Builders of packing machines want to buy a picking robot ready-made and build it into their own cells. They need a three-arm delta robot that hangs from the cell's overhead frame, takes light products off one belt, turns them and sets them down on another. The control cabinet stands apart and is supplied with it.

The halls are dusty, with an occasional splash, at 5 to 40 °C. When the power goes, the robot must stay where it stands, and a fitter must be able to free it for setting up. Collisions happen. The builder's own fitter should have the robot picking again within 15 minutes if nothing is broken. Cells are low, so height counts both above and below the frame.

| Need | Target or limit |
|---|---|
| Working space | 800 mm across, 250 mm high |
| Payload | 3 kg, lifted at up to 2 g |
| Turning the product | half a turn either way; a half turn in 0.4 s with 0.01 kg m² |
| Light pick, 25/305/25 mm and back, 0.1 kg | 0.4 s |
| Repeatability | 0.1 mm |
| Mounting face down to tool face, at its lowest | 1,000 mm at most |
| Height above the mounting face | 60 mm at most; the frame is open there |
| Mass without cabinet | 45 kg at most |
| Supply | 230 V, 2.5 kW |
| Protection | IP54 |
| Tool face | ISO 9409-1-25-4-M4 |
| Frame | takes M12 screws from above, drilled to our pattern |
| Volume | 100 a year |
| Price to the builder, without cabinet | about EUR 12,000 |

## Design

**What the arms must carry**

The heavy case is 3 kg lifted at 2 g, which is 3 × 9.81 × 3 ≈ 88 N at the tool. I allow 1.3 kg for the platform with its drive, and half of the 0.9 kg of forearm rods. That makes 4.75 kg, or 140 N at the same acceleration. The load isn't shared evenly: at the rim of the working circle, straight out under an arm, that arm takes all of it.

**Reach**

I put the shoulder axes 125 mm from the centre, and the platform's balls 56 mm from the tool axis. The arm measures 281 mm from shoulder to elbow balls, and the rods 650 mm. The working space lies 500 to 750 mm under the shoulders. The longest reach is across the circle at the bottom, √(469² + 750²) = 885 mm, against 281 + 650 = 931 mm. The arm's line then stands 94° under level, and 32° above it at the other extreme. I let the controller use 99° and 47°.

Sideways, a rod leans asin(400/650) = 38°. Rods of 600 mm would lean 42° and miss the far lower edge by 4 mm or more. Ordinary spherical rod ends tilt only about 15°, so I need open ball joints, good for 45°.

**Turning the product without a shaft down the middle**

The usual way is a motor on the base and a telescopic shaft. Here that shaft would stretch from 500 to √(400² + 750²) = 850 mm and tilt by 39°, with two universal joints and a slide to wear. I put a 100 W servo on the platform instead. Motor and gear set cost 0.5 kg of moving mass and a cable along one arm. The cable is 6 mm thick, tied to one arm and one rod, with a plug at each end so that it can be changed.

The gear is a size 14 strain wave set, 30 to 1, rated 4 N m. The half turn needs 4π/0.4² = 79 rad/s², so 0.8 N m for the load and a top speed of 900°/s. The motor gives 6,000/30 = 200 rpm, or 1,200°/s. Its driver is limited to the set's 9 N m peak. A 20 × 36 × 8 mm crossed roller bearing carries the tool, so the gear carries only torque.

**Shoulders**

At the rim, about half-way down, the near arm feels the load at an effective lever of 0.30 m: 140 × 0.30 = 42 N m, plus about 5 N m for the arm itself. A 750 W servo of 2.39 N m behind a 21 to 1 planetary reducer gives 2.39 × 21 × 0.94 = 47 N m rated and 141 N m peak, within the reducer's 60 and 180.

The light pick sets the other bound. A path of 355 mm in 0.2 s peaks at 3.6 m/s, and near the centre the elbow moves at about 0.57 of that, 2.0 m/s. At 21 to 1 the elbow can do 4.2 m/s. At 50 to 1 it would reach only 1.8 m/s; at 10 to 1 the rated torque would be 22 N m and every heavy lift would live on the peak.

Strain wave or cycloidal reducers would remove the lash, but three of them sit badly with the price. I take catalogue planetaries of 3 arcmin, though their lash spoils repeatability toward the rim. Each arm bolts straight to its reducer's flange, whose bearings carry it. The drives then lie beside the arms in a pinwheel, clear of each other, with no second bearing or shaft. Each motor has a 3.2 N m brake; through the gear that is 67 N m, against about 16 N m of standing load.

**Arms, rods and joints that let go**

Upper arms are stock 50 × 45 mm carbon tubes, and rods 16 × 13 mm, bonded to machined aluminium ends. Six rods weigh 57 g each, where aluminium would weigh 100 g. At peak torque the tube sees 141 × 211/281 = 106 N m in the arm's plane. Rods leaning at 36° add 2 × 540 × sin 36° × 0.211 = 134 N m sideways, with the rod force worked out below. Together that is about 170 N m, or 40 MPa. Pins in the spigots enter notches in the tubes and clock them while the glue sets.

At the low edge of the space, the rods' pull acts on a lever of only 0.16 m in the arm's plane, so peak torque puts 141/0.16/2 = 440 N across each ball, and about 540 N along each rod. With 60 GPa assumed for the carbon, a rod buckles near π² × 60,000 × 1,815/650² = 2,500 N.

Each 16 mm stainless ball runs dry in an acetal liner that wraps half of it and reaches 1 mm past its centre. Mean pressure is 540/100 = 5 MPa, but it crowds toward the cup's rim, where I expect about 25 MPa; wear is to be tested. Near each end, one extension spring pulls the pair of rods together: about 7.5 N/mm × 10 mm, plus winding tension, gives roughly 90 N. A knock from the side lifts the sockets off, and the fitter spreads the rods and puts them back. Captive joints would pass that knock on to the tubes.

The springs cross between the rods 29 mm from the balls, and the rods fold back to 38° from the tube. I therefore hang the balls 41 mm under the tube's axis, so that the springs pass beneath the elbow.

**Base, and the low frame**

A 25 mm steel plate carries everything, with three raised pads and two M12 threads in each. At 100 a year a casting would need a pattern and still need machining, so the plate is plasma-cut, ground underneath and milled. Mass here doesn't move. The three housings, milled from aluminium, hang under it on four M8 bolts and two dowels each.

With the frame right on the pads, the near elbow would rise 191 − 91 = 100 mm above the mounting face at the top of the space, about 300 mm out, and the cable over it about 120 mm. Each pad therefore carries two feet 70 mm tall, which bring the cable down to about 50 mm. They are made from 24 mm hexagonal steel bar, screwed into the pads and tapped M12 on top for the frame's screws; a spanner holds them while those are turned. The six weigh 1.6 kg.

The cables rise through the plate into a sealed box. Its sockets face sideways, because plugs on top would use up the height allowed above the mounting face. A small board in it closes the brakes quickly, and a button releases them.

The motor covers are moulded in ABS: 300 a year carry a simple mould. The single cap on the platform doesn't, so it is printed in PA12 and painted.

**Assembly and service**

The feet are screwed into the plate first. Reducer, adapter and motor go into the housing from the motor's end. The collet is tightened through a plugged hole underneath, then the arm goes on and the housing is bolted up under the plate. The platform is built as a unit and hung on the rods; the springs and the platform's cable come last. Four screws open a cover. A 6 mm pin through the hub into the housing sets each shoulder's zero.

**Check**

The springs and hard stops that the shoulders need aren't in the model that follows yet, and both hold up its release.

- Working space: met, with 5° of shoulder travel and 7° of ball swing left at the worst places.
- Payload at 2 g: met for single lifts, about 47 N m plus what the motor's own rotor and the shoulder's new spring take, against 141 peak. With only 47 rated, how often it can be repeated is to be tested.
- Turning: ±180° met; the half turn needs 0.8 N m for the load, and its time is to be tested.
- Light pick in 0.4 s: speed suffices; to be tested.
- Repeatability: missed toward the rim, elsewhere to be tested, and my main doubt. Lash of 3 arcmin is 0.25 mm at the elbow. Near the centre, weight holds the teeth on one flank, but toward the rim the far arm's load reverses. A spring on each shoulder must keep the teeth on that flank; its torque, which also loads the motor, has to be worked out.
- Lowest tool face: met, 161 + 750 + 53 = 964 mm with the feet.
- Above the mounting face: met in the working space. The box ends 20 mm below that face; the near elbow rises to 191 − 161 = 30 mm above it, and the cable over the elbow to about 50 mm.
- Mass: met by reckoning as modelled, about 43.7 kg with the feet; to be weighed. That leaves 1.3 kg for the shoulders' springs and stops together; whether they keep to it has to be worked out.
- Supply: 230 V met. The motors' ratings add up to 2.35 kW before losses, so draw over a real cycle is to be tested.
- IP54, and running at 40 °C under closed covers: to be tested.
- Tool face and M12 frame screws: met. The rim is turned to the standard's 31.5 mm, as one of 34 mm would be 2.5 mm too wide for tools that centre on it. The flange has three M4 holes more than the standard asks.
- Holding without power: met for the arms, 67 against 16 N m, which leaves 51 for the shoulder's new spring. The tool's turn has no brake and needs none to stand still, as weight puts 0 N m on an upright axis; a push can still turn it. How far it runs on when the power goes in mid-turn is to be tested. Freeing for setting up: met while the cabinet gives 24 V, but the button frees all three arms at once, so they must be supported. The drivers are set to short the motors' windings whenever their torque is off, so that the arms then sink slowly; how slowly is to be tested.
- Back at work in 15 minutes: to be tested.
- Volume: the processes suit 100 a year.
- Price: not costed. Planetary reducers, stock tubes, the cut plate and the printed cap serve it.

Other points are still open. At peak torque the leaning rods also tilt each reducer's output, by 2 × 540 × sin 36° × 0.278 = 176 N m. Their pull in the arm's plane, 65 mm from the bearings' middle, can raise that to about 225 N m; whether its bearings take that is to be confirmed with the supplier, and if they don't, the arm needs a larger reducer or a second bearing. The shoulders have no hard stops, so a control fault could throw the platform off its rods; each housing needs a pair, and the blow they must take has to be worked out. Even between them, one arm fully up and two fully down put the platform 635 mm out and lean rods by asin(635 × sin 60°/650) = 58°, past the balls' 45°, so the manual demands a cell guard that holds a thrown platform. The covers have no vents, so rated torque can't be counted on in steady running; how much of it is left for picking cycles at 40 °C has to be measured. The drivers trip on temperature. A blow along a rod doesn't release its socket; there the drivers' torque limit caps only the motor's own push. The blow must also spin up the rotor through the gear, and what that puts on the reducer, against its 180 N m, has to be worked out before release.

design.py (build123d, millimetres) builds the pieces and their assembly, and ends with product, the parts list, where each made piece names the folder of its shop programs. Its other words: bodies: what moves as one, the first standing still; joins: how the copies of a body hold; joints: a tree, each at 0 in the pose drawn; loops: pins that close a linkage; couples: gears, screws, belts and cables; springs: their two ends; cables: drawn only; order: each copy with the way it comes from, and how far; show: about six seconds of the product at work; stands: false if it is held, hung or bolted down; mounted: what a wall, door or bench holds; yearly: how many are made in a year; spec: the ratings, loads, sizes and flows of such a product; drives: what moves each axis; tools: tool points with their payload. Part 1 of 3:

FILE: design.py
"""Four-axis ceiling delta picker: 800 mm working diameter, 250 mm lift, 3 kg payload."""
import math
from functools import cache

from build123d import *


# ---------------------------------------------------------------- skeleton
# A leg is laid out by t (along its shoulder axis, toward its motor), r (outward) and z (up from that axis).
SHOULDER_R = 125
ARM_L, ARM_DROP = 278, 41  # elbow balls: along the tube, and under its axis
ROD_L = 650  # ball to ball
BALL_T = 44  # half the spacing of a rod pair
PLATFORM_R = 56  # tool axis to ball line
POSE = (-7, -15, -606)  # the platform's centre, from the centre of the shoulders
WORK_R, WORK_TOP, WORK_BOTTOM = 400, -500, -750  # the rated space of that centre
ARM_UP, ARM_DOWN = 47, 99  # of the line from shoulder to elbow balls, from level
CRANK_ANGLE = math.degrees(math.atan2(ARM_DROP, ARM_L))  # that line lies so far under the tube
SIDE_SWING = 45
LEGS = (0, 120, 240)
LEAD = 0.5  # lead-in on bores and spigots
GASKET_T, FOAM_T, GASKET_GAP = 1.2, 1.5, 1  # rubber and foam, free, and both squeezed
CORD_D, GROOVE_W, GROOVE_DEPTH = 2.5, 3.4, 1.9  # O-rings and their grooves, ISO 3601-2
LIP_SQUEEZE, PLUG_GRIP = 0.7, 0.04

PITCH = {3: 0.5, 4: 0.7, 5: 0.8, 6: 1, 8: 1.25, 12: 1.75}  # ISO 261
TAP_DRILL = {3: 2.5, 4: 3.3, 5: 4.2, 6: 5, 8: 6.8, 12: 10.2}
CLEAR = {3: 3.4, 4: 4.5, 5: 5.5, 6: 6.6, 8: 9}  # ISO 273
COUNTERBORE = {3: 6, 4: 8, 5: 9, 8: 14}
CAP_HEAD = {3: (5.5, 2.5), 4: (7, 3), 5: (8.5, 4), 6: (10, 5), 8: (13, 6)}  # ISO 4762: head, key

# ---------------------------------------------------------------- base plate and junction box
PLATE_Z, PLATE_T, PAD_H = 61, 25, 5
EDGE_R = 105  # the plate's edge over each arm
EAR_T0, EAR_T1, EAR_R, EAR_BULGE, PAD_R = 37, 118, 200, 8, 139
PLATE_INNER_R, PLATE_OUTER_R, EAR_CORNER_R = 11, 10, 4
MOUNT_HOLES, MOUNT_DEPTH = [(57, 186), (98, 186)], 18  # (t, r), M12 for the feet, which take the frame's M12 screws
FOOT_L, FOOT_FLATS, FOOT_STUD_L, FOOT_RELIEF_D, FOOT_RELIEF_L = 70, 24, 17, 9.4, 4  # they keep the raised elbows low above the frame
HOUSING_BOLTS, BOLT_GRIP = [(52, 125), (100, 110), (52, 158), (100, 158)], 14  # (t, r), M8
HOUSING_DOWELS, DOWEL_D, DOWEL_L, DOWEL_HOLE = [(100, 85), (76, 158)], 6, 16, 8.5
CABLE_HOLE_R, CABLE_HOLE_D = 97, 18  # in the corners of the box
BOX_APOTHEM, BOX_CORNER_R, BOX_H = 69, 8, 55
BOX_WALL, BOX_FLOOR, BOX_INNER_R, BOX_RIM = 10, 5, 10.5, 1.5
BOX_SCREW_R, BOX_SCREW_DEPTH = 66, 12  # M5
BOX_SEAL_INSET, BOX_SEAL_R = 5, 12  # the O-ring between box and plate
EARTH_AT, TAG_T, LOCK_WASHER_T = (-40, 34), 0.8, 1.2  # M5
EARTH_WINDOW, LAND_DEPTH = (36, 12), 0.5  # the earth tag lies in a window of the box, on a bare land of the plate
BAR_AT, BAR_SIZE, BAR_LAND_W, BAR_SCREW_DEPTH = (22, 34), (46, 8, 6), 10, 8  # the earth bar lies on a bare land of the box; M4
BAR_HOLE_STEP, BAR_WAYS, BAR_WAY_STEP = 38, 6, 5
LID_T, LID_PLAY, LID_SCREW_INSET, LID_SCREW_STEP, LID_SCREW_DEPTH = 3, 0.3, 6.2, 85, 8
LID_BEAD_W = 2  # a bead along the ledge's inner edge squeezes the lid's gasket; the screws draw it down on the bed round the bead
LID_NOTCH_X, LID_NOTCH_W, LID_NOTCH_DEPTH = -42, 8, 3  # in the rear rim, to lever the lid up
PORT_Z = 27  # ports in the rear wall: their height, and their places along it
HYBRID_X, BUTTON_X, POWER_X, SIGNAL_X = 76, 55, -4, -70
POWER_CUTOUT, CUTOUT_R, POWER_HOLES, POWER_FLANGE = (74, 24), 3.5, (86, 17.5), (96, 29)  # bulkhead housing, size 16 A
HYBRID_THREAD, SIGNAL_THREAD, PORT_PITCH, BUTTON_HOLE = 16, 25, 1.5, 16.2
PORT_FLANGE_T, PORT_SHANK_L = 4, 9
BOARD_SIZE, BOARD_T, BOARD_HOLES, BOARD_AT, SPACER_H = (72, 44), 1.6, (64, 36), (0, -6), 6
BOARD_TERMINALS = {"J1": (12, 16.5, 90), "J2": (-12, 16.5, 90), "J3": (0, -16.5, 270), "J4": (30.5, 0, 0), "J5": (-30.5, 0, 180)}  # x, y, the way that the wires leave

# ---------------------------------------------------------------- shoulder drive: x inward, y up, z = t
HOUSING_Z0, HOUSING_Z1 = 38, 145
HOUSING_HALF, HOUSING_TOP, HOUSING_ROUND_Y, HOUSING_CORNER_R = 58, 74, -12, 10
HOUSING_STEP_Z, HOUSING_EDGE_R = EAR_T1 + 0.5, 3
ZERO_R, ZERO_D, ZERO_DEPTH = 40, 6, 8  # a setting pin through the hub and into the housing holds the tube level: the axis's zero
ROOM_HALF, ROOM_TOP, ROOM_CORNER_R = 48, 49, 11
DUCT_X, DUCT_Z, DUCT_FLOOR, DUCT_R = (22, 51), (41, 86), 42, 6.5  # cable way to the box
COVER_L, COVER_LIP, COVER_TAPER, COVER_END_R, COVER_CORNER_R, COVER_WALL = 118, 11, 18, 12, 14, 2.5
COVER_SCREWS = [(side * 52.5, y) for y in (68, HOUSING_ROUND_Y) for side in (1, -1)]
COVER_FOOT, FLUTE_R, COVER_SCREW_DEPTH, DRAFT = 3, 5, 10, 1
SLEEVE_D, SLEEVE_HEAD_D, SLEEVE_HEAD_T, SLEEVE_HOLE = 5, 7, 0.8, 5.3  # steel sleeves take the force of the cover's screws
# Planetary reducer, size 64, with a flange output on the 31.5 circle of ISO 9409-1
OUTPUT_Z, OUTPUT_D, OUTPUT_PCD, OUTPUT_SCREWS, OUTPUT_PIN_D, OUTPUT_PIN_DEPTH = 35, 40, 31.5, 7, 5, 6
REDUCER_PILOT_D, REDUCER_FLANGE_D, REDUCER_PCD, REDUCER_SCREWS, REDUCER_BODY_D = 64, 86, 79, 8, 70
REDUCER_SEAT_Z, REDUCER_FLANGE_T, REDUCER_END_Z, REDUCER_SCREW_DEPTH = 54.5, 6, 112, 11.5
RING_GEAR_D, FIRST_RATIO, SECOND_RATIO = 54, 3, 7
SECOND_STAGE_Z, FIRST_STAGE_Z = (59, 73), (91, 99)
COLLET_D, COLLET_Z, COLLET_W, COLLET_SCREW_X = 40, 121, 12, -13.5
ADAPTER_BORE, ADAPTER_PCD, ADAPTER_SCREW_Z, ADAPTER_GAP, ADAPTER_CORNER_R = 44, 58, 120, 0.3, 4
KEY_HOLE_D, KEY_PLUG_D, KEY_PLUG_PITCH, KEY_PLUG_L, KEY_PLUG_Y = 6, 8, 1, 8, -67.2  # the collet is reached from below; plug DIN 906
# AC servo motor, 80 mm frame: pilot 70, shaft 19 x 35, holes on 90
SERVO_Z, SERVO_FRAME, SERVO_DIAGONAL, SERVO_FLANGE_T, SERVO_PCD = 130, 80, 104, 8, 90
SERVO_PILOT_D, SERVO_PILOT_H, SERVO_SHAFT_D, SERVO_SHAFT_L = 70, 3, 19, 35
SERVO_BODY_L, SERVO_L, ENCODER_CAP_D = 98, 128, 60
PLUG_X, PLUG_Z, PLUG_SIZE, PLUG_SOCKET = 12, 80, (18, 12, 26), (10, 5, 14)

# ---------------------------------------------------------------- upper arm: x along the tube, y down, z = t
HUB_D, HUB_END, HUB_RECESS = 56, 67, 2
HUB_SCREW_Z, HUB_PIN_DEPTH, HUB_HOLLOW_X = 18, 7, 48
LIP_CUT_W, LIP_CUT_L, LIP_CUT_Z = 8, 8, 6.5  # the three outer counterbores would leave the bend with a feather edge, which is cut back
ZERO_RELIEF_D, ZERO_RELIEF_Z = 9, 8  # the setting pin bears only on the hub's side toward the housing
ARM_TUBE_D, ARM_TUBE_BORE = 50, 45
GLUE_GAP, ARM_SPIGOT_L, ARM_SPIGOT_BORE = 0.15, 40, 38  # on the diameter
# A pin in each glued spigot enters a notch in the tube's end and clocks it; the glue fills the notch
ARM_PIN_D, ROD_PIN_D, TUBE_PIN_L, TUBE_PIN_SUNK, NOTCH_PLAY = 4, 2, 6, 0.2, 0.02
ELBOW_X, ELBOW_BOTTOM, ELBOW_TOP_R, ELBOW_TIP_R = 243, 47, 12, 2
ELBOW_BACK_X, ELBOW_BACK_SLOPE, ELBOW_INNER_X, ELBOW_INNER_SLOPE = 273, 15, 249, 27  # at the tube's axis
ELBOW_HOLLOW_X = 252
SEAT_T = HUB_D / 2  # the faces that the ball studs seat on

# ---------------------------------------------------------------- ball joints, rods and springs
BALL_D, STUD_NECK_D, STUD_HEX, STUD_HEX_L = 16, 7, 11, 6.5
STUD_THREAD, STUD_THREAD_L, STUD_RELIEF_D, STUD_RELIEF_L, STUD_HOLE_DEPTH = 6, 12, 4.6, 2, 14
LINER_D, LINER_LIP, LINER_PLAY, LINER_LEAD = 19, 1, 0.06, 0.3
FINGER_W, SLIT_W, SLIT_Z = 3, 1.2, -5  # the liner snaps in by two fingers, which lie across the rod's load
BARB_H, BARB_Z, BARB_RAMP = 0.3, -0.2, 0.6  # its crest; its back slopes at 45 degrees
BARB_POCKET_D, BARB_POCKET_W, BARB_POCKET_DEPTH, BARB_PLAY = 12, 1, 0.45, 0.05
PRY_W, PRY_R, PRY_X, PRY_ANGLE = 3, 10.5, -1.5, 45  # a notch to lever a worn liner out, beside the loaded part of its seat
SOCKET_HEAD_D, SOCKET_D, SOCKET_L, SOCKET_NECK_R = 23, 17.5, 55, 80
SOCKET_FLAT_L, SOCKET_RUNOUT_R = 13, 26
ROD_D, ROD_BORE = 16, 13
ROD_SPIGOT_L, SOCKET_BORE, SOCKET_BORE_Z = 22, 9, 40
PIN_Z, PIN_D, PIN_BODY_L, PIN_END_D, PIN_L, PIN_PRESS = 29, 5, 24, 4, 41, 0.03
ROLLER_D, ROLLER_W, ROLLER_ROOT_D, ROLLER_BORE, ROLLER_Y = 8.5, 5, 6, 4.2, 14.6
WIRE_D, HOOK_LEAD, HOOK_KNEE_R, HOOK_APEX_R, HOOK_EYE_ANGLE = 1.6, 3, 10, 2.5, 270
SPRING_D, SPRING_WIRE, SPRING_L, SPRING_COILS = 13, 2, 50, 14  # long and stout enough to take no set when a socket is lifted off its ball
SPRING_FREE = 40

# ---------------------------------------------------------------- platform and axis 4: z up from the ball centres
PLATFORM_T, NOTCH_R = 12, 8.5
WINDOW_R, WINDOW_SIZE = 44.5, (40, 9)
BOSS_D, BOSS_Z = 53, 16.5
CUP_ROOM_D, CUP_ROOM_CHAMFER, SPIGOT_BORE, STEP_D, STEP_Z = 37.5, 2, 30, 41, -9  # the flexspline's room, and the step and spigot under it
CAP_D, CAP_TOP_D, CAP_Z, CAP_EDGE_R, CAP_CROWN, CAP_WALL = 61, 57, 100, 10, 2, 2
CAP_RIM_D, CAP_RIM_T, CAP_SCREW_R, CAP_EAR_D = 66, 3, 34.5, 9
CAP_PORT_Z, CAP_PORT_Y, CAP_PORT_D = 79, 34, 23  # the motor's plug goes in through this port when the cap is on
CAP_LEDGE_T, CAP_PLAY = 2, 0.8  # the ledge over the O-ring
COLLAR_D, COLLAR_Z, CONE_D, CONE_Z = 53, -15, (48, 43), -20.5
NOSE_D, NOSE_TIP_D, NOSE_TAPER_Z, NOSE_Z = 40, 35, -41, -45
NOSE_PCD, NOSE_SCREW_Z, NOSE_SLOT_W, NOSE_SCREW_DEPTH = 47, -12, 6.4, 7
NOSE_WAIST_D, NOSE_GAP = 29, 0.2  # the gap lets the screws clamp the bearing's split ring
CROSS_BORE, CROSS_D, CROSS_W, CROSS_Z = 20, 36, 8, -21  # crossed roller bearing
SEAL_D, SEAL_W, SEAL_Z = 32, 7, -44.5  # lip seal, DIN 3760
FLANGE_D, FLANGE_T, FLANGE_Z = 31.5, 7, -53
FLANGE_PCD, FLANGE_SCREWS, FLANGE_PIN_D, FLANGE_RECESS_D = 25, 7, 4, 16  # ISO 9409-1-25-4-M4 and three more holes
FLANGE_RECESS_Z, FLANGE_HUB_D, SEAL_LEAD = -42, 20, (1, 2.5)
END_PLATE_D, END_PLATE_T = 15.5, 4.5  # under the flange's screw
GAUGE_D, GAUGE_DEPTH, GAUGE_ANGLE, GAUGE_Z = 3, 3.5, 67.5, -30  # a gauge with two pins fits the flange's rim and the nose at the zero of axis 4
SHAFT_HEAD_D, SHAFT_HEAD_Z, SHAFT_D, SHAFT_END_Z, SHAFT_TAP_DEPTH = 25, -5, 12, -41.5, 13
KEY_W, KEY_L, KEY_Z, KEY_SEAT, KEY_WAY = 4, 16, -31.5, 2.5, 1.8  # DIN 6885
WASHER_T, WASHER_PLAY = 3, 0.4  # under the bearing's inner ring
# Strain wave set, size 14
SPLINE_D, SPLINE_W, SPLINE_PCD, WAVE_SCREWS, WAVE_RATIO = 50, 6, 44, 6, 30
CUP_D, CUP_L, CUP_BOSS_D, CUP_BOSS_T, CUP_BORE, CUP_PCD = 35.6, 18.5, 23, 3, 11, 17
WAVE_HUB_D, WAVE_HUB_H, CLAMP_RING_T = 14.6, 4, 1.5
SPLINE_Z = SHAFT_HEAD_Z + CUP_L
RING_T, RING_BORE, RING_SKIRT, RING_GRIP = 6.5, 36, 2, 3.2  # the ring on the circular spline, which the wave generator passes
MOUNT_T, MOUNT_SPIGOT_L, MOUNT_HOLE_D = 1.5, 4, 4.3
RING_Z = SPLINE_Z + SPLINE_W
WRIST_Z = RING_Z + RING_T + MOUNT_T
SHOULDER_Z = -POSE[2] - FLANGE_Z  # the tool flange is at z = 0
# AC servo motor, 40 mm frame: pilot 30, holes on 46; ordered with a short shaft of 8, keyed, shouldered and tapped M3
WRIST_FRAME, WRIST_FLANGE_T, WRIST_PCD, WRIST_PILOT_D, WRIST_PILOT_H = 40, 5, 46, 30, 2.5
WRIST_SHAFT_D, WRIST_SHAFT_L, WRIST_SHOULDER_D, WRIST_TAP_DEPTH = 8, 13.5, 10, 6
WRIST_BODY_L, WRIST_L, WRIST_CAP_D, WRIST_SOCKET_D, WRIST_SOCKET_Y = 43, 68.5, 34, 15, 22
WRIST_KEY_W, WRIST_KEY_L, WRIST_KEY_Z, WRIST_KEY_SEAT, WRIST_KEY_WAY = 2, 8, -8.5, 1.2, 1  # DIN 6885
MOTOR_WASHER_D = 12  # holds the wave generator against the shaft's shoulder
# Push-pull plugs at both ends of the cable of axis 4
HYBRID_NOSE_D, HYBRID_NOSE_L, HYBRID_NOSE_WALL, HYBRID_SHANK_D, HYBRID_SHANK_L, HYBRID_GRIP_D, HYBRID_L = 10, 7, 0.6, 14, 12.3, 19, 38
CABLE_D, TIE_W, TIE_T = 6, 4.8, 1
ARM_TIES, ROD_TIES, ROD_TIE_ANGLE = (85, 215), (65, 255, 445), 143

UP, DOWN = (Align.CENTER, Align.CENTER, Align.MIN), (Align.CENTER, Align.CENTER, Align.MAX)


def sin(angle):
    return math.sin(math.radians(angle))


def cos(angle):
    return math.cos(math.radians(angle))


def tan(angle):
    return math.tan(math.radians(angle))


def turned(x, y, angle):
    return (x * cos(angle) - y * sin(angle), x * sin(angle) + y * cos(angle))


def on_legs(points):
    """Places given as (t, r), on all three legs, as (x, y)."""
    return [turned(t, -r, leg) for leg in LEGS for t, r in points]


def on_circle(diameter, count, start=0):
    return [turned(diameter / 2, 0, start + 360 * k / count) for k in range(count)]


def corners(size, centre=(0, 0)):
    return [(centre[0] + i * size[0] / 2, centre[1] + j * size[1] / 2) for i, j in ((1, 1), (-1, 1), (-1, -1), (1, -1))]


def face_at(z, way=1):
    """The places of holes in a face at z that looks up (1) or down (-1)."""
    return lambda points: Locations(*[Location((x, y, z), (0 if way > 0 else 180, 0, 0)) for x, y in points])


def bore(diameter, depth, lead=0):
    Cylinder(diameter / 2, depth, align=DOWN, mode=Mode.SUBTRACT)
    if lead:
        Cone(diameter / 2, diameter / 2 + lead, lead, align=DOWN, mode=Mode.SUBTRACT)


def drilled_depth(thread, depth):
    return depth + 3 * PITCH[thread]


def tapped(thread, depth):
    bore(thread, depth)
    bore(TAP_DRILL[thread], drilled_depth(thread, depth))


def half_section(*points):
    """A section (radius, z) to revolve about Z."""
    with BuildSketch(Plane.XZ) as section:
        with BuildLine():
            Polyline(*points, close=True)
        make_face()
    return section.sketch


def d_outline(half, top, corner_r, z=0):
    """The drives' outline: flat on top, round below."""
    with BuildSketch(Plane.XY.offset(z)) as outline:
        with BuildLine():
            Polyline((-half, HOUSING_ROUND_Y), (-half, top), (half, top), (half, HOUSING_ROUND_Y))
            ThreePointArc((half, HOUSING_ROUND_Y), (0, HOUSING_ROUND_Y - half), (-half, HOUSING_ROUND_Y))
        make_face()
        fillet(outline.vertices().group_by(Axis.Y)[-1], corner_r)
    return outline.sketch


def triangle(inset, corner_r, z=0):
    """The junction box's outline, set in from its outside."""
    with BuildSketch(Plane.XY.offset(z)) as outline:
        RegularPolygon(BOX_APOTHEM - inset, 3, major_radius=False, rotation=60)
        fillet(outline.vertices(), corner_r)
    return outline.sketch


def motor_square(frame, diagonal, z=0):
    with BuildSketch(Plane.XY.offset(z)) as outline:
        Rectangle(frame, frame)
        Circle(diagonal / 2, mode=Mode.INTERSECT)
    return outline.sketch


# ================================================================ base
CABLE_HOLES = on_circle(2 * CABLE_HOLE_R, 3, 60)
BOX_SCREWS = on_circle(2 * BOX_SCREW_R, 3, 60)
LID_SCREWS = on_legs([(BOX_APOTHEM - LID_SCREW_INSET, k * LID_SCREW_STEP) for k in (-1, 0, 1)])
REAR_ANGLE = LEGS[1] - 90  # turns +Y into the rear wall's normal
BOARD_SCREWS = [turned(x, y, REAR_ANGLE) for x, y in corners(BOARD_HOLES, BOARD_AT)]
EARTH_SCREW = turned(*EARTH_AT, REAR_ANGLE)
BAR_HOLES = [(side * BAR_HOLE_STEP / 2, 0) for side in (1, -1)]
BAR_SCREWS = [turned(BAR_AT[0] + x, BAR_AT[1], REAR_ANGLE) for x, _ in BAR_HOLES]
EARTH_SLOT = [EARTH_SCREW, turned(EARTH_AT[0] + EARTH_WINDOW[0] - EARTH_WINDOW[1], EARTH_AT[1], REAR_ANGLE)]  # the centres of its ends
BAR_SLOT = [turned(BAR_AT[0] + side * BAR_SIZE[0] / 2, BAR_AT[1], REAR_ANGLE) for side in (1, -1)]
REAR_WALL = Plane(origin=(*turned(BOX_APOTHEM, 0, LEGS[1]), PORT_Z), x_dir=(*turned(-1, 0, REAR_ANGLE), 0), z_dir=(*turned(1, 0, LEGS[1]), 0))
LEDGE_Z = BOX_H - LID_T - GASKET_GAP
LID_BED_Z = BOX_H - LID_T - GASKET_T


def plate_outline():
    heel_r = (EAR_T1 * sin(120) - EDGE_R) * 2  # where an ear's long side meets the edge over the next arm
    with BuildSketch() as outline:
        with BuildLine():
            for leg in LEGS:
                Polyline(turned(EAR_T1, -heel_r, leg - 120), turned(EAR_T0, -EDGE_R, leg), turned(EAR_T0, -EAR_R, leg))
                ThreePointArc(turned(EAR_T0, -EAR_R, leg), turned((EAR_T0 + EAR_T1) / 2, -EAR_R - EAR_BULGE, leg), turned(EAR_T1, -EAR_R, leg))
                Line(turned(EAR_T1, -EAR_R, leg), turned(EAR_T1, -heel_r, leg))
        make_face()
        for points, radius in (([(EAR_T0, EDGE_R)], PLATE_INNER_R), ([(EAR_T1, heel_r)], PLATE_OUTER_R), ([(EAR_T0, EAR_R), (EAR_T1, EAR_R)], EAR_CORNER_R)):
            fillet([outline.vertices().sort_by_distance((x, y, 0))[0] for x, y in on_legs(points)], radius)
    return outline.sketch


def slot_between(ends, width, z):
    with BuildSketch(Plane.XY.offset(z)) as slot:
        SlotCenterPoint((Vector(ends[0]) + Vector(ends[1])) / 2, ends[1], width)
    return slot.sketch


def make_base_plate():
    top = PLATE_T + PAD_H
    with BuildPart() as plate:
        extrude(plate_outline(), top)
        with BuildSketch(Plane.XY.offset(PLATE_T)):  # all but the three mounting pads
            RegularPolygon(PAD_R, 3, major_radius=False, rotation=90)
        extrude(amount=PAD_H, mode=Mode.SUBTRACT)
        with face_at(top)(on_legs(MOUNT_HOLES)):
            tapped(12, MOUNT_DEPTH)
        with face_at(top)(on_legs(HOUSING_BOLTS)):
            bore(CLEAR[8], top)
            bore(COUNTERBORE[8], top - BOLT_GRIP)
        with face_at(0, -1)(on_legs(HOUSING_DOWELS)):
            bore(DOWEL_D, DOWEL_HOLE, LEAD)
        with face_at(PLATE_T)(CABLE_HOLES):
            bore(CABLE_HOLE_D, PLATE_T)
        with face_at(PLATE_T)(BOX_SCREWS + [EARTH_SCREW]):
            tapped(5, BOX_SCREW_DEPTH)
        with face_at(PLATE_T)(BAR_SCREWS):
            tapped(4, BAR_SCREW_DEPTH)
        extrude(slot_between(EARTH_SLOT, EARTH_WINDOW[1], PLATE_T), -LAND_DEPTH, mode=Mode.SUBTRACT)
    return plate.part


def make_foot():
    """Stands on its pad; the thread points to -Z."""
    with BuildPart() as foot:
        with BuildSketch():
            RegularPolygon(FOOT_FLATS / 2, 6, major_radius=False)
        extrude(amount=FOOT_L)
        Cylinder(FOOT_RELIEF_D / 2, FOOT_RELIEF_L, align=DOWN)
        with Locations((0, 0, -FOOT_RELIEF_L)):
            Cylinder(12 / 2, FOOT_STUD_L - FOOT_RELIEF_L, align=DOWN)
        chamfer(foot.edges().group_by(Axis.Z)[0], 1)
        with face_at(FOOT_L)([(0, 0)]):
            tapped(12, MOUNT_DEPTH)
    return foot.part


def box_groove():
    with BuildSketch() as groove:
        add(triangle(BOX_SEAL_INSET - GROOVE_W / 2, BOX_SEAL_R + GROOVE_W / 2))
        add(triangle(BOX_SEAL_INSET + GROOVE_W / 2, BOX_SEAL_R - GROOVE_W / 2), mode=Mode.SUBTRACT)
    return groove.sketch


def lid_bed():
    """The ledge between the rim and the bead."""
    with BuildSketch() as bed:
        add(triangle(BOX_RIM, BOX_CORNER_R - BOX_RIM))
        add(triangle(BOX_WALL - LID_BEAD_W, BOX_INNER_R + LID_BEAD_W), mode=Mode.SUBTRACT)
    return bed.sketch


def make_box_o_ring():
    """Drawn with its free cord, as it lies in the groove."""
    path = triangle(BOX_SEAL_INSET, BOX_SEAL_R).wire()
    with BuildPart() as ring:
        with BuildSketch(Plane(path @ 0, z_dir=path % 0)):
            Circle(CORD_D / 2)
        sweep(path=path)
    return ring.part


def make_junction_box():
    with BuildPart() as box:
        extrude(triangle(0, BOX_CORNER_R), BOX_H)
        extrude(box_groove(), GROOVE_DEPTH, mode=Mode.SUBTRACT)
        extrude(triangle(BOX_WALL, BOX_INNER_R, BOX_FLOOR), BOX_H, mode=Mode.SUBTRACT)
        extrude(triangle(BOX_RIM, BOX_CORNER_R - BOX_RIM, LEDGE_Z), BOX_H, mode=Mode.SUBTRACT)
        extrude(Pos(0, 0, LID_BED_Z) * lid_bed(), BOX_H, mode=Mode.SUBTRACT)
        with face_at(LEDGE_Z)(LID_SCREWS):
            tapped(3, LID_SCREW_DEPTH)
        with face_at(BOX_FLOOR)(CABLE_HOLES):
            bore(CABLE_HOLE_D, BOX_FLOOR)
        with face_at(BOX_FLOOR)(BOX_SCREWS):
            bore(CLEAR[5], BOX_FLOOR)
        with face_at(BOX_FLOOR)(BAR_SCREWS):
            bore(CLEAR[4], BOX_FLOOR)
        extrude(slot_between(EARTH_SLOT, EARTH_WINDOW[1], BOX_FLOOR), -BOX_FLOOR, mode=Mode.SUBTRACT)
        extrude(slot_between(BAR_SLOT, BAR_LAND_W, BOX_FLOOR), -LAND_DEPTH, mode=Mode.SUBTRACT)
        with face_at(BOX_FLOOR)(BOARD_SCREWS):
            bore(3, BOX_FLOOR)
        with BuildSketch(REAR_WALL):  # ports
            with Locations((POWER_X, 0)):
                RectangleRounded(*POWER_CUTOUT, CUTOUT_R)
            with Locations(*corners(POWER_HOLES, (POWER_X, 0))):
                Circle(3 / 2)
            for x, diameter in ((HYBRID_X, HYBRID_THREAD), (BUTTON_X, BUTTON_HOLE), (SIGNAL_X, SIGNAL_THREAD)):
                with Locations((x, 0)):
                    Circle(diameter / 2)
        extrude(amount=-BOX_WALL, mode=Mode.SUBTRACT)
        with BuildSketch(REAR_WALL):
            SlotCenterPoint((LID_NOTCH_X, BOX_H - PORT_Z), (LID_NOTCH_X, LEDGE_Z - PORT_Z), LID_NOTCH_W)
        extrude(amount=-LID_NOTCH_DEPTH, mode=Mode.SUBTRACT)
    return box.part


def lid_outline():
    return triangle(BOX_RIM + LID_PLAY, BOX_CORNER_R - BOX_RIM - LID_PLAY)


def make_box_lid():
    with BuildPart() as lid:
        extrude(lid_outline(), LID_T)
        with face_at(LID_T)(LID_SCREWS):
            CounterSinkHole(CLEAR[3] / 2, 2.24 * 3 / 2, counter_sink_angle=90)  # ISO 10642
    return lid.part


def make_lid_gasket():
    with BuildPart() as gasket:
        extrude(lid_outline(), GASKET_T)
        extrude(triangle(BOX_WALL, BOX_INNER_R), GASKET_T, mode=Mode.SUBTRACT)
        with face_at(GASKET_T)(LID_SCREWS):
            bore(CLEAR[3], GASKET_T)
    return gasket.part


def make_brake_board():
    """Releases the brakes, and clamps their coils at 36 V so that they close quickly"""
    with BuildPart() as board:
        with BuildSketch():
            Rectangle(*BOARD_SIZE)
            with Locations(*corners(BOARD_HOLES)):
                Circle(3.2 / 2, mode=Mode.SUBTRACT)
        extrude(amount=BOARD_T)
    return board.part


def make_power_socket():
    with BuildPart() as socket:
        with BuildSketch():
            RectangleRounded(*POWER_FLANGE, 3)
            with Locations(*corners(POWER_HOLES)):
                Circle(CLEAR[3] / 2, mode=Mode.SUBTRACT)
        extrude(amount=4)
        with BuildSketch():
            RectangleRounded(78, POWER_FLANGE[1], 4)
        extrude(amount=24)
        with BuildSketch():  # the insert's terminals
            RectangleRounded(66, 20, 2)
        extrude(amount=-16)
        with BuildSketch(Plane.XY.offset(24)):
            RectangleRounded(72, 23, 2)
            with Locations((35, 10)):  # key
                Rectangle(4, 4, mode=Mode.SUBTRACT)
        extrude(amount=-14, mode=Mode.SUBTRACT)
        with Locations((0, 0, 10)), GridLocations(7.5, 9, 8, 2):
            Cylinder(1.25, 10, align=UP)
    return socket.part


def make_signal_socket():
    with BuildPart() as socket:
        with BuildSketch():
            RegularPolygon(14.5, 6, major_radius=False, rotation=30)
        extrude(amount=PORT_FLANGE_T)
        Cylinder(SIGNAL_THREAD / 2, PORT_SHANK_L, align=DOWN)
        Cylinder(13.5, 20, align=UP)
        with BuildSketch(Plane.XY.offset(20)):
            Circle(11.5)
            with Locations((11, 0)):  # key
                Rectangle(2, 2, mode=Mode.SUBTRACT)
        extrude(amount=-12, mode=Mode.SUBTRACT)
    return socket.part


@cache
def hybrid_nose(grip=0):
    """The keyed end of a push-pull plug, and its room in a socket."""
    with BuildPart() as nose:
        with BuildSketch():
            Circle((HYBRID_NOSE_D + grip) / 2)
            with Locations((HYBRID_NOSE_D / 2, 0)):  # key
                Rectangle(1.6, 2)
        extrude(amount=-HYBRID_NOSE_L)
    return nose.part


def make_hybrid_socket():
    with BuildPart() as socket:
        with BuildSketch():
            RegularPolygon(9.5, 6, major_radius=False, rotation=30)
        extrude(amount=PORT_FLANGE_T)
        Cylinder(HYBRID_THREAD / 2, PORT_SHANK_L, align=DOWN)
        with Locations((0, 0, PORT_FLANGE_T)):
            add(hybrid_nose(), mode=Mode.SUBTRACT)
    return socket.part


def make_button_body():
    with BuildPart() as body:
        revolve(half_section((0, -26), (7, -26), (7, -15), (8, -15), (8, 0), (9, 0), (9, 1), (8, 2), (6.1, 2), (6.1, -4.2), (0, -4.2)), Axis.Z)
        with Locations((-4, 0, -26), (4, 0, -26)):
            Box(0.5, 2.8, 7, align=DOWN)
    return body.part


def make_button():
    with BuildPart() as button:
        Cylinder(6, 4, align=DOWN)
    return button.part


def make_lock_nut(diameter, flats):
    with BuildPart() as nut:
        with BuildSketch():
            RegularPolygon(flats / 2, 6, major_radius=False)
            Circle(diameter / 2, mode=Mode.SUBTRACT)
        extrude(amount=-3)
    return nut.part


def make_earth_tag():
    with BuildPart() as tag:
        with BuildSketch():
            Circle(5)
            with Locations((6, 0)):
                Rectangle(8, 4)
            Circle(5.3 / 2, mode=Mode.SUBTRACT)
        extrude(amount=TAG_T)
        with Locations(Location((13, 0, 2.4), (0, 90, 0))):
            Cylinder(2.4, 10)
    return tag.part


def make_earth_bar():
    """Its clamping screws are drawn as one with it"""
    with BuildPart() as bar:
        Box(*BAR_SIZE, align=UP)
        with face_at(BAR_SIZE[2])(BAR_HOLES):
            bore(CLEAR[4], BAR_SIZE[2])
        with Locations((0, 0, BAR_SIZE[2])), GridLocations(BAR_WAY_STEP, 0, BAR_WAYS, 1):
            Cylinder(2, 2.5, align=UP)
        with BuildSketch(Plane.XZ):
            with Locations((0, BAR_SIZE[2] / 2)), GridLocations(BAR_WAY_STEP, 0, BAR_WAYS, 1):
                Circle(1.7)
        extrude(amount=BAR_SIZE[1], both=True, mode=Mode.SUBTRACT)
    return bar.part


# ================================================================ shoulder drive
REDUCER_HOLES = on_circle(REDUCER_PCD, REDUCER_SCREWS, 180 / REDUCER_SCREWS)
OUTPUT_PIN, *OUTPUT_HOLES = on_circle(OUTPUT_PCD, OUTPUT_SCREWS + 1)
FROM_BELOW = lambda y: Location((COLLET_SCREW_X, y, COLLET_Z), (90, 0, 0))  # the line of the collet's key
HOUSING_BOTTOM = HOUSING_ROUND_Y - HOUSING_HALF
ADAPTER_HOLES = on_circle(ADAPTER_PCD, 4)
SERVO_HOLES = on_circle(SERVO_PCD, 4, 45)
FLUTE_ANGLES = (45, 135, 0, 180)


def make_drive_housing():
    """The seat for the base plate, and the reducer's flange, are bedded in flange sealant"""
    wall = PLATE_Z - ROOM_TOP
    seat = lambda points: Locations(*[Location((SHOULDER_R - r, PLATE_Z, t), (-90, 0, 0)) for t, r in points])
    with BuildPart() as housing:
        extrude(d_outline(HOUSING_HALF, HOUSING_TOP, HOUSING_CORNER_R, HOUSING_Z0), HOUSING_Z1 - HOUSING_Z0)
        fillet(housing.edges().group_by(Axis.Z)[0], HOUSING_EDGE_R)
        with Locations((0, PLATE_Z, HOUSING_STEP_Z)):  # the seat for the base plate
            Box(3 * HOUSING_HALF, HOUSING_TOP, HOUSING_Z1, align=(Align.CENTER, Align.MIN, Align.MAX), mode=Mode.SUBTRACT)
        extrude(d_outline(ROOM_HALF, ROOM_TOP, ROOM_CORNER_R, REDUCER_SEAT_Z), HOUSING_Z1, mode=Mode.SUBTRACT)
        with face_at(REDUCER_SEAT_Z)([(0, 0)]):
            bore(REDUCER_PILOT_D, REDUCER_SEAT_Z, LEAD)
        with face_at(REDUCER_SEAT_Z)(REDUCER_HOLES):
            tapped(4, REDUCER_SCREW_DEPTH)
        with face_at(HOUSING_Z0, -1)([(-ZERO_R, 0)]):
            bore(ZERO_D, ZERO_DEPTH, LEAD)
        with Locations(FROM_BELOW(HOUSING_BOTTOM)):
            bore(KEY_PLUG_D, 2 * (HOUSING_HALF - ROOM_HALF))
        with face_at(HOUSING_Z1)(COVER_SCREWS):
            tapped(3, COVER_SCREW_DEPTH)
        with seat(HOUSING_BOLTS):
            tapped(8, wall + 3)
        with seat(HOUSING_DOWELS):
            bore(DOWEL_D, DOWEL_HOLE, LEAD)
        with BuildSketch(Plane.XZ.offset(-DUCT_FLOOR)):
            with Locations((sum(DUCT_X) / 2, sum(DUCT_Z) / 2)):
                RectangleRounded(DUCT_X[1] - DUCT_X[0], DUCT_Z[1] - DUCT_Z[0], DUCT_R)
        extrude(amount=DUCT_FLOOR - PLATE_Z, mode=Mode.SUBTRACT)
    return housing.part


@cache
def cover_body(wall=0):
    """The cover's outside or, with a wall, its room."""
    rows = ((0, 0, HOUSING_CORNER_R), (COVER_LIP, COVER_LIP * tan(DRAFT), HOUSING_CORNER_R), (COVER_L - wall, COVER_TAPER * (1 - wall / (COVER_L - COVER_LIP)), COVER_CORNER_R))
    with BuildPart() as body:
        loft([d_outline(HOUSING_HALF - wall - inset, HOUSING_TOP - wall - inset, corner - wall, z) for z, inset, corner in rows], ruled=True)
        fillet(body.edges().group_by(Axis.Z)[-1], COVER_END_R - wall)
    return body.part


def flutes(radius, z):
    """The four screw flutes, open to the outside."""
    with BuildPart() as cutters:
        for (x, y), angle in zip(COVER_SCREWS, FLUTE_ANGLES):
            with BuildSketch(Plane.XY.offset(z)):
                with Locations(Location((x, y), angle) * Pos(10, 0)):
                    SlotCenterToCenter(20, 2 * radius)
            extrude(amount=COVER_L, taper=-DRAFT * 0.6)
        fillet(cutters.edges().group_by(Axis.Z)[0], 0.8)
    return cutters.part


@cache
def cover_room():
    with BuildPart() as room:
        add(cover_body(COVER_WALL))
        add(flutes(FLUTE_R + COVER_WALL, -1), mode=Mode.SUBTRACT)
    return room.part


@cache
def cover_skin():
    with BuildPart() as skin:
        add(cover_body())
        add(flutes(FLUTE_R, COVER_FOOT), mode=Mode.SUBTRACT)
        with face_at(COVER_FOOT)(COVER_SCREWS):
            bore(SLEEVE_HOLE, COVER_FOOT)
    return skin.part


def make_motor_cover():
    with BuildPart() as cover:
        add(cover_skin())
        add(cover_room(), mode=Mode.SUBTRACT)
    return cover.part


def make_cover_gasket():
    """Closed-cell foam, which seals under the light force that the cover's rim gives between its screws"""
    with BuildPart() as gasket:
        extrude(d_outline(HOUSING_HALF, HOUSING_TOP, HOUSING_CORNER_R), FOAM_T)
        extrude(d_outline(ROOM_HALF, HOUSING_TOP - HOUSING_HALF + ROOM_HALF, ROOM_CORNER_R), FOAM_T, mode=Mode.SUBTRACT)
        with face_at(FOAM_T)(COVER_SCREWS):
            bore(SLEEVE_HOLE, FOAM_T)
    return gasket.part


def make_cover_sleeve():
    """Stands on the housing; its head holds the cover at the gasket's squeeze."""
    with BuildPart() as sleeve:
        Cylinder(SLEEVE_HEAD_D / 2, SLEEVE_HEAD_T, align=UP)
        Cylinder(SLEEVE_D / 2, COVER_FOOT + GASKET_GAP, align=DOWN)
        Hole(CLEAR[3] / 2)
    return sleeve.part


def adapter_outline():
    """Follows the housing's room, and leaves the cables' way over the motor free."""
    return d_outline(ROOM_HALF - ADAPTER_GAP, SERVO_FRAME / 2, ADAPTER_CORNER_R, REDUCER_END_Z)


def make_motor_adapter():
    """Leads the motor's heat into the housing through thermal paste; the paste is drawn as a gap"""
    thick = SERVO_Z - REDUCER_END_Z
    with BuildPart() as adapter:
        extrude(adapter_outline(), thick)
        with face_at(SERVO_Z)([(0, 0)]):
            bore(SERVO_PILOT_D, SERVO_PILOT_H + LEAD, LEAD)
        with face_at(REDUCER_END_Z, -1)([(0, 0)]):
            bore(ADAPTER_BORE, thick, LEAD)
        with face_at(SERVO_Z)(ADAPTER_HOLES):
            bore(CLEAR[5], thick)
            bore(COUNTERBORE[5], SERVO_Z - ADAPTER_SCREW_Z)
        with face_at(SERVO_Z)(SERVO_HOLES):
            bore(6, thick)
        with Locations(FROM_BELOW(HOUSING_BOTTOM)):
            bore(KEY_HOLE_D, -HOUSING_BOTTOM - 10)
    return adapter.part


def planets(ratio, z0, z1):
    """Three planets of a stage, at their pitch size and without teeth"""
    sun = RING_GEAR_D / (ratio - 1)
    with BuildPart() as wheels:
        with Locations((0, 0, z0)), PolarLocations((RING_GEAR_D + sun) / 4, 3):
            Cylinder((RING_GEAR_D - sun) / 4 - 0.2, z1 - z0, align=UP)
    return wheels.part


def make_reducer_case():
    pilot, flange, body, ring, back = REDUCER_PILOT_D / 2, REDUCER_FLANGE_D / 2, REDUCER_BODY_D / 2, RING_GEAR_D / 2, REDUCER_SEAT_Z + REDUCER_FLANGE_T
    with BuildPart() as case:
        revolve(half_section((26, HOUSING_Z0), (pilot - LEAD, HOUSING_Z0), (pilot, HOUSING_Z0 + LEAD), (pilot, REDUCER_SEAT_Z), (flange, REDUCER_SEAT_Z), (flange, back), (body, back), (body, REDUCER_END_Z),
                             (ADAPTER_BORE / 2, REDUCER_END_Z), (ADAPTER_BORE / 2, REDUCER_END_Z + 2), (16, REDUCER_END_Z + 2), (16, 109), (21, 109), (21, 100), (ring, 100), (ring, 45), (26, 45)), Axis.Z)
        with face_at(back)(REDUCER_HOLES):
            bore(CLEAR[4], REDUCER_FLANGE_T)
        with face_at(REDUCER_END_Z)(ADAPTER_HOLES):
            bore(5, 10)
    return case.part


def make_reducer_output():
    """Output flange and second planet carrier, in one."""
    r, (z0, z1) = OUTPUT_D / 2, SECOND_STAGE_Z
    with BuildPart() as output:
        revolve(half_section((0, OUTPUT_Z + 4), (10, OUTPUT_Z + 4), (10, OUTPUT_Z), (r - LEAD, OUTPUT_Z), (r, OUTPUT_Z + LEAD), (r, 55), (23, 55), (23, z0), (0, z0)), Axis.Z)
        revolve(half_section((5, z1), (23, z1), (23, 76), (r, 76), (r, 85), (5, 85)), Axis.Z)
        add(planets(SECOND_RATIO, z0, z1))
        with face_at(OUTPUT_Z, -1)(OUTPUT_HOLES):
            bore(5, 10)
        with face_at(OUTPUT_Z, -1)([OUTPUT_PIN]):
            bore(OUTPUT_PIN_D, OUTPUT_PIN_DEPTH)
    return output.part


def make_reducer_carrier():
    """First planet carrier with the second sun."""
    sun = RING_GEAR_D / (SECOND_RATIO - 1) / 2
    with BuildPart() as carrier:
        revolve(half_section((0, SECOND_STAGE_Z[0] + 0.2), (sun, SECOND_STAGE_Z[0] + 0.2), (sun, 85.2), (26.9, 85.2), (26.9, FIRST_STAGE_Z[0]), (0, FIRST_STAGE_Z[0])), Axis.Z)
        add(planets(FIRST_RATIO, *FIRST_STAGE_Z))
    return carrier.part


def make_reducer_input():
    """First sun with the collet for the motor's shaft."""
    sun, shaft, z0, z1 = RING_GEAR_D / (FIRST_RATIO - 1) / 2, SERVO_SHAFT_D / 2, COLLET_Z - COLLET_W / 2, COLLET_Z + COLLET_W / 2 - 1
    with BuildPart() as sun_shaft:
        revolve(half_section((0, FIRST_STAGE_Z[0] + 0.2), (sun, FIRST_STAGE_Z[0] + 0.2), (sun, 100), (15, 100), (15, z0), (COLLET_D / 2, z0), (COLLET_D / 2, z1), (shaft, z1), (shaft, 94), (0, 94)), Axis.Z)
        with Locations((0, 0, z0)):
            Box(COLLET_D, 1, COLLET_W, align=(Align.MAX, Align.CENTER, Align.MIN), mode=Mode.SUBTRACT)
        with Locations(FROM_BELOW(-COLLET_D / 2)):
            bore(8.8, COLLET_D / 2 - 4)
            bore(CLEAR[5], COLLET_D / 2)
            bore(5, COLLET_D)
    return sun_shaft.part


def make_ball_bearing(inner, outer, width):
    """A bearing inside a bought unit: rings, balls and shields as one"""
    a, b, ring = inner / 2 + 0.03, outer / 2, (outer - inner) / 8
    with BuildPart() as bearing:
        revolve(half_section((a, 0), (a + ring, 0), (a + ring, 1), (b - ring, 1), (b - ring, 0), (b, 0), (b, width), (b - ring, width), (b - ring, width - 1), (a + ring, width - 1), (a + ring, width), (a, width)), Axis.Z)
    return bearing.part


def make_lip_seal(inner, outer, width):
    """Drawn free: the lip is smaller than its shaft."""
    a, b, lip = inner / 2, outer / 2 + 0.04, inner / 2 - LIP_SQUEEZE
    with BuildPart() as seal:
        revolve(half_section((a + 1, 0), (b, 0), (b, width), (b - 1.2, width), (b - 1.2, 1.2), (a + 2, 1.2), (a + 2, width - 1), (a + 0.8, width - 1), (lip, width - 2), (lip, width - 2.5), (a + 1, 1.2)), Axis.Z)
    return seal.part


def make_servo_case():
    with BuildPart() as case:
        extrude(motor_square(SERVO_FRAME, SERVO_DIAGONAL), SERVO_BODY_L)
        chamfer(case.edges().group_by(Axis.Z)[-1], 4)
        with BuildSketch(Plane.XY.offset(SERVO_FLANGE_T)):  # flutes for the screws
            with PolarLocations(SERVO_PCD / 2 + 10, 4, 45):
                SlotCenterToCenter(20, 14)
        extrude(amount=SERVO_BODY_L, mode=Mode.SUBTRACT)
        Cylinder(SERVO_PILOT_D / 2, SERVO_PILOT_H, align=DOWN)
        Cylinder(ENCODER_CAP_D / 2, SERVO_L, align=UP)
        revolve(half_section((0, -SERVO_PILOT_H), (10.5, -SERVO_PILOT_H), (10.5, 0), (21, 0), (21, 14), (37, 14), (37, 62), (16, 62), (16, 71), (13, 71), (13, 73), (37, 73), (37, 95), (8, 95), (8, 100),
                             (28, 100), (28, SERVO_L - 2), (0, SERVO_L - 2)), Axis.Z, mode=Mode.SUBTRACT)
        with face_at(SERVO_FLANGE_T)(SERVO_HOLES):
            bore(CLEAR[6], SERVO_FLANGE_T)
        for side in (1, -1):
            with Locations((side * PLUG_X, SERVO_FRAME / 2, PLUG_Z)):
                add(plug_socket())
    return case.part


@cache
def plug_socket(grip=0):
    with BuildPart() as socket:
        Box(PLUG_SOCKET[0] - grip, PLUG_SOCKET[1], PLUG_SOCKET[2] - grip, align=(Align.CENTER, Align.MIN, Align.CENTER))
        chamfer(socket.edges().filter_by(Axis.Y)[0], 3)  # key
    return socket.part


def make_motor_plug():
    with BuildPart() as plug:
        Box(*PLUG_SIZE, align=(Align.CENTER, Align.MIN, Align.CENTER))
        fillet(plug.edges().filter_by(Axis.Z).group_by(Axis.Y)[-1], 3)
        add(plug_socket(PLUG_GRIP), mode=Mode.SUBTRACT)
    return plug.part


def make_servo_stator():
    with BuildPart() as stator:
        revolve(half_section((25, 16), (34, 16), (34, 22), (37, 22), (37, 54), (34, 54), (34, 60), (25, 60), (25, 54), (23, 54), (23, 22), (25, 22)), Axis.Z)
    return stator.part


def make_servo_rotor():
    r = SERVO_SHAFT_D / 2
    with BuildPart() as rotor:
        revolve(half_section((0, -SERVO_SHAFT_L), (r - 1, -SERVO_SHAFT_L), (r, 1 - SERVO_SHAFT_L), (r, 0), (10, 0), (10, 12.1), (12, 12.1), (12, 22), (22.5, 22), (22.5, 54), (10, 54), (10, 61.9), (7.5, 61.9),
                             (7.5, 96), (4.5, 96), (4.5, 112), (0, 112)), Axis.Z)
    return rotor.part


def make_servo_brake():
    with BuildPart() as brake:
        revolve(half_section((7.6, 76), (28, 76), (28, 79), (33, 79), (33, 73), (36, 73), (36, 95), (9, 95), (9, 82), (7.6, 82)), Axis.Z)
    return brake.part


def make_encoder(diameter, height, shaft):
    with BuildPart() as encoder:
        revolve(half_section((shaft / 2 + 0.1, 0), (diameter / 2, 0), (diameter / 2, height), (0, height), (0, height - 3), (shaft / 2 + 0.1, height - 3)), Axis.Z)
    return encoder.part


# ================================================================ upper arm
ARM_SPIGOT_D = ARM_TUBE_BORE - GLUE_GAP
ALONG_ARM = lambda x: Plane.YZ.offset(x)
LIP_CUTS = [[turned(OUTPUT_PCD / 2 + out, 0, angle) for out in (0, LIP_CUT_L)] for angle in (135, 180, 225)]
HUB_TUBE_PIN, ELBOW_TUBE_PIN = (HUB_END + ARM_PIN_D, 0), (ELBOW_X - ARM_PIN_D, 0)


def make_arm_hub():
    bend_r, tip = OUTPUT_Z, HUB_END + ARM_SPIGOT_L
    with BuildPart() as hub:
        with BuildLine(Plane.XZ) as bend:
            Line((0, OUTPUT_Z + HUB_RECESS), (0, OUTPUT_Z))
            RadiusArc((0, OUTPUT_Z), (bend_r, 0), -bend_r)
            Line((bend_r, 0), (HUB_END, 0))
        with BuildSketch(Plane.XY.offset(OUTPUT_Z + HUB_RECESS)):
            Circle(HUB_D / 2)
        sweep(path=bend.wire())
        with Locations(ALONG_ARM(HUB_END)):
            Cylinder(ARM_SPIGOT_D / 2, ARM_SPIGOT_L, align=UP)
        chamfer(hub.edges().group_by(Axis.X)[-1], LEAD)
        with Locations(ALONG_ARM(tip)):
            bore(ARM_SPIGOT_BORE, tip - HUB_HOLLOW_X)
        with face_at(OUTPUT_Z + HUB_RECESS)([(0, 0)]):
            bore(OUTPUT_D, HUB_RECESS, LEAD)
        with face_at(OUTPUT_Z)(OUTPUT_HOLES):
            bore(CLEAR[5], OUTPUT_Z)
        with face_at(HUB_SCREW_Z)(OUTPUT_HOLES):
            bore(COUNTERBORE[5], HUB_SCREW_Z + HUB_D / 2)
        for ends in LIP_CUTS:
            extrude(slot_between(ends, LIP_CUT_W, LIP_CUT_Z), -HUB_D / 2, mode=Mode.SUBTRACT)
        with face_at(OUTPUT_Z)([OUTPUT_PIN]):
            bore(OUTPUT_PIN_D, HUB_PIN_DEPTH)
        with face_at(OUTPUT_Z)([HUB_TUBE_PIN]):
            bore(ARM_PIN_D, OUTPUT_Z)
        with face_at(OUTPUT_Z)([(ZERO_R, 0)]):
            bore(ZERO_D, OUTPUT_Z)
        with face_at(ZERO_RELIEF_Z)([(ZERO_R, 0)]):
            bore(ZERO_RELIEF_D, ZERO_RELIEF_Z + HUB_D / 2)
    return hub.part


def make_tube(diameter, inside, length):
    with BuildPart() as tube:
        Cylinder(diameter / 2, length, align=UP)
        Hole(inside / 2)
    return tube.part


def make_notched_tube(diameter, inside, length, pin):
    """Bought cut and notched: both notches lie in one line, on +X. It is glued in a jig that sets the length"""
    with BuildPart() as tube:
        add(make_tube(diameter, inside, length))
        with BuildSketch(Plane.YZ):
            with Locations((0, 0), (0, length)):
                SlotCenterToCenter(2.5 * pin, pin + NOTCH_PLAY, rotation=90)
        extrude(amount=diameter, mode=Mode.SUBTRACT)
    return tube.part


def elbow_side(inner_x=ELBOW_INNER_X, slope=ELBOW_INNER_SLOPE):
    """The elbow's outline from the side, behind a face at inner_x."""
    back = lambda y: (ELBOW_BACK_X + y * tan(ELBOW_BACK_SLOPE), y)
    inner = lambda y: (inner_x + y * tan(slope), y)
    top = -HUB_D / 2 - 0.2
    with BuildSketch() as side:
        with BuildLine():
            Polyline(inner(top), back(top), back(ELBOW_BOTTOM), inner(ELBOW_BOTTOM), close=True)
        make_face()
        fillet(side.vertices().sort_by_distance((*back(top), 0))[0], ELBOW_TOP_R)
        fillet(side.vertices().group_by(Axis.Y)[-1], ELBOW_TIP_R)
    return side.sketch

def make_elbow():
    tip, length = ELBOW_X - ARM_SPIGOT_L, ARM_L - ELBOW_X + ELBOW_BOTTOM
    with BuildPart() as elbow:
        with BuildSketch(ALONG_ARM(ELBOW_X)):  # the tongue
            Rectangle(ELBOW_BOTTOM, HUB_D, align=(Align.MIN, Align.CENTER))
        extrude(amount=length)
        extrude(elbow_side(), SEAT_T + 1, both=True, mode=Mode.INTERSECT)
        with Locations(ALONG_ARM(ELBOW_X)):
            Cylinder(HUB_D / 2, length, align=UP)
        extrude(elbow_side(tip, 0), SEAT_T + 1, both=True, mode=Mode.INTERSECT)
        with Locations(ALONG_ARM(ELBOW_X)):
            Cylinder(ARM_SPIGOT_D / 2, ARM_SPIGOT_L, align=DOWN)
        chamfer(elbow.edges().group_by(Axis.X)[0], LEAD)
        with Locations(ALONG_ARM(ELBOW_HOLLOW_X)):
            bore(ARM_SPIGOT_BORE, ELBOW_HOLLOW_X - tip)
        for side in (1, -1):
            with face_at(side * SEAT_T, side)([(ARM_L, ARM_DROP)]):
                tapped(STUD_THREAD, STUD_HOLE_DEPTH)
        with face_at(SEAT_T)([ELBOW_TUBE_PIN]):
            bore(ARM_PIN_D, SEAT_T)
    return elbow.part


# ================================================================ ball joints and rods
STUD_SEAT = BALL_T - SEAT_T
STUD_NECK_Z = math.sqrt(BALL_D**2 - STUD_NECK_D**2) / 2
STUD_COLLAR_D, STUD_NECK_R = 12.5, 1
ROD_SPIGOT_D, ROD_PIN_Z = ROD_BORE - GLUE_GAP, SOCKET_L + ROD_PIN_D
BARB_POCKET_X, BARB_POCKET_Y = BARB_Z + BARB_H + BARB_PLAY, (LINER_D - BARB_POCKET_D) / 2 + BARB_POCKET_DEPTH  # its outer wall, and its centre
PRY_AT = turned(0, PRY_R, PRY_ANGLE)
NECK_END_Z = math.sqrt((SOCKET_HEAD_D / 2 + SOCKET_NECK_R) ** 2 - (SOCKET_D / 2 + SOCKET_NECK_R) ** 2)  # the neck's arc touches head and sleeve
NECK_START = tuple(v * SOCKET_HEAD_D / (SOCKET_HEAD_D + 2 * SOCKET_NECK_R) for v in (SOCKET_D / 2 + SOCKET_NECK_R, NECK_END_Z))
HOOK_EYE_R = (ROLLER_ROOT_D + WIRE_D) / 2
HOOK_REACH = BALL_T - SPRING_L / 2 + SPRING_WIRE  # pin to the wire's middle at the apex
HOOK_TILT = math.degrees(math.asin(HOOK_EYE_R / HOOK_REACH))


def stud_section():
    neck, collar, shoulder, end, r = STUD_NECK_D / 2, STUD_COLLAR_D / 2, STUD_HEX_L - STUD_SEAT, -STUD_SEAT - STUD_THREAD_L, STUD_THREAD / 2
    relief, round_r = STUD_RELIEF_D / 2, STUD_RELIEF_L / 2
    relief_end = (r, -STUD_SEAT - round_r - math.sqrt(round_r**2 - (relief + round_r - r) ** 2))
    with BuildSketch() as section:
        with BuildLine():
            ThreePointArc((0, BALL_D / 2), (BALL_D / 2, 0), (neck, -STUD_NECK_Z))
            Polyline((neck, -STUD_NECK_Z), (neck, shoulder + 0.5), (collar, shoulder - 0.5), (collar, -STUD_SEAT), (relief + round_r, -STUD_SEAT))
            ThreePointArc((relief + round_r, -STUD_SEAT), (relief, -STUD_SEAT - round_r), relief_end)
            Polyline(relief_end, (r, end + 0.7), (r - 0.7, end), (0, end), (0, BALL_D / 2))
        make_face()
        fillet(section.vertices().filter_by_position(Axis.X, neck - 0.01, neck + 0.01), STUD_NECK_R)
    return section.sketch


def make_ball_stud():
    """About the ball's centre; the thread points to -Z."""
    with BuildPart() as stud:
        revolve(Plane.XZ * stud_section(), Axis.Z)
        with BuildSketch(Plane.XY.offset(-STUD_SEAT)):
            Circle(BALL_D)
            RegularPolygon(STUD_HEX / 2, 6, major_radius=False, mode=Mode.SUBTRACT)
        extrude(amount=STUD_HEX_L + 1, mode=Mode.SUBTRACT)
    return stud.part


def make_socket():
    """About the ball's centre; the tube lies toward +Z and the cup opens toward +X."""
    head, sleeve, spigot, end = SOCKET_HEAD_D / 2, SOCKET_D / 2, ROD_SPIGOT_D / 2, SOCKET_L + ROD_SPIGOT_L
    with BuildPart() as socket:
        with BuildSketch(Plane.XZ):
            with BuildLine():
                ThreePointArc((0, -head), (head, 0), NECK_START)
                RadiusArc(NECK_START, (sleeve, NECK_END_Z), SOCKET_NECK_R)
                Polyline((sleeve, NECK_END_Z), (sleeve, SOCKET_L), (spigot, SOCKET_L), (spigot, end - LEAD), (spigot - LEAD, end), (0, end), (0, -head))
            make_face()
        revolve(axis=Axis.Z)
        with BuildSketch(Plane.XZ):  # the flat toward the stud, and its run-out
            with Locations((LINER_LIP + SOCKET_RUNOUT_R, SOCKET_FLAT_L - 20)):
                SlotCenterToCenter(40, 2 * SOCKET_RUNOUT_R, rotation=90)
        extrude(amount=SOCKET_HEAD_D, both=True, mode=Mode.SUBTRACT)
        with BuildSketch():  # the liner's seat
            with BuildLine():
                ThreePointArc((0, LINER_D / 2), turned(LINER_D / 2, 0, 135), (-LINER_D / 2, 0))
                Polyline((-LINER_D / 2, 0), (LINER_LIP + 1, 0), (LINER_LIP + 1, LINER_D / 2 + LINER_LEAD + 1), (LINER_LIP - LINER_LEAD, LINER_D / 2), (0, LINER_D / 2))
            make_face()
        revolve(axis=Axis.X, mode=Mode.SUBTRACT)
        with BuildSketch(Plane.YZ.offset(BARB_POCKET_X)):  # the pockets for its barbs
            with Locations((BARB_POCKET_Y, 0), (-BARB_POCKET_Y, 0)):
                Circle(BARB_POCKET_D / 2)
        extrude(amount=-BARB_POCKET_W, mode=Mode.SUBTRACT)
        with BuildSketch(Plane.YZ.offset(PRY_X)):
            SlotCenterPoint(Vector(PRY_AT) / 2, PRY_AT, PRY_W)
        extrude(amount=LINER_LIP - PRY_X, mode=Mode.SUBTRACT)
        with face_at(end)([(0, 0)]):
            bore(SOCKET_BORE, end - SOCKET_BORE_Z)
        with Locations(Location((0, 0, PIN_Z), (90, 0, 0))):
            Hole(PIN_D / 2)
        with Locations(Location((sleeve, 0, ROD_PIN_Z), (0, 90, 0))):
            bore(ROD_PIN_D, sleeve)
    return socket.part
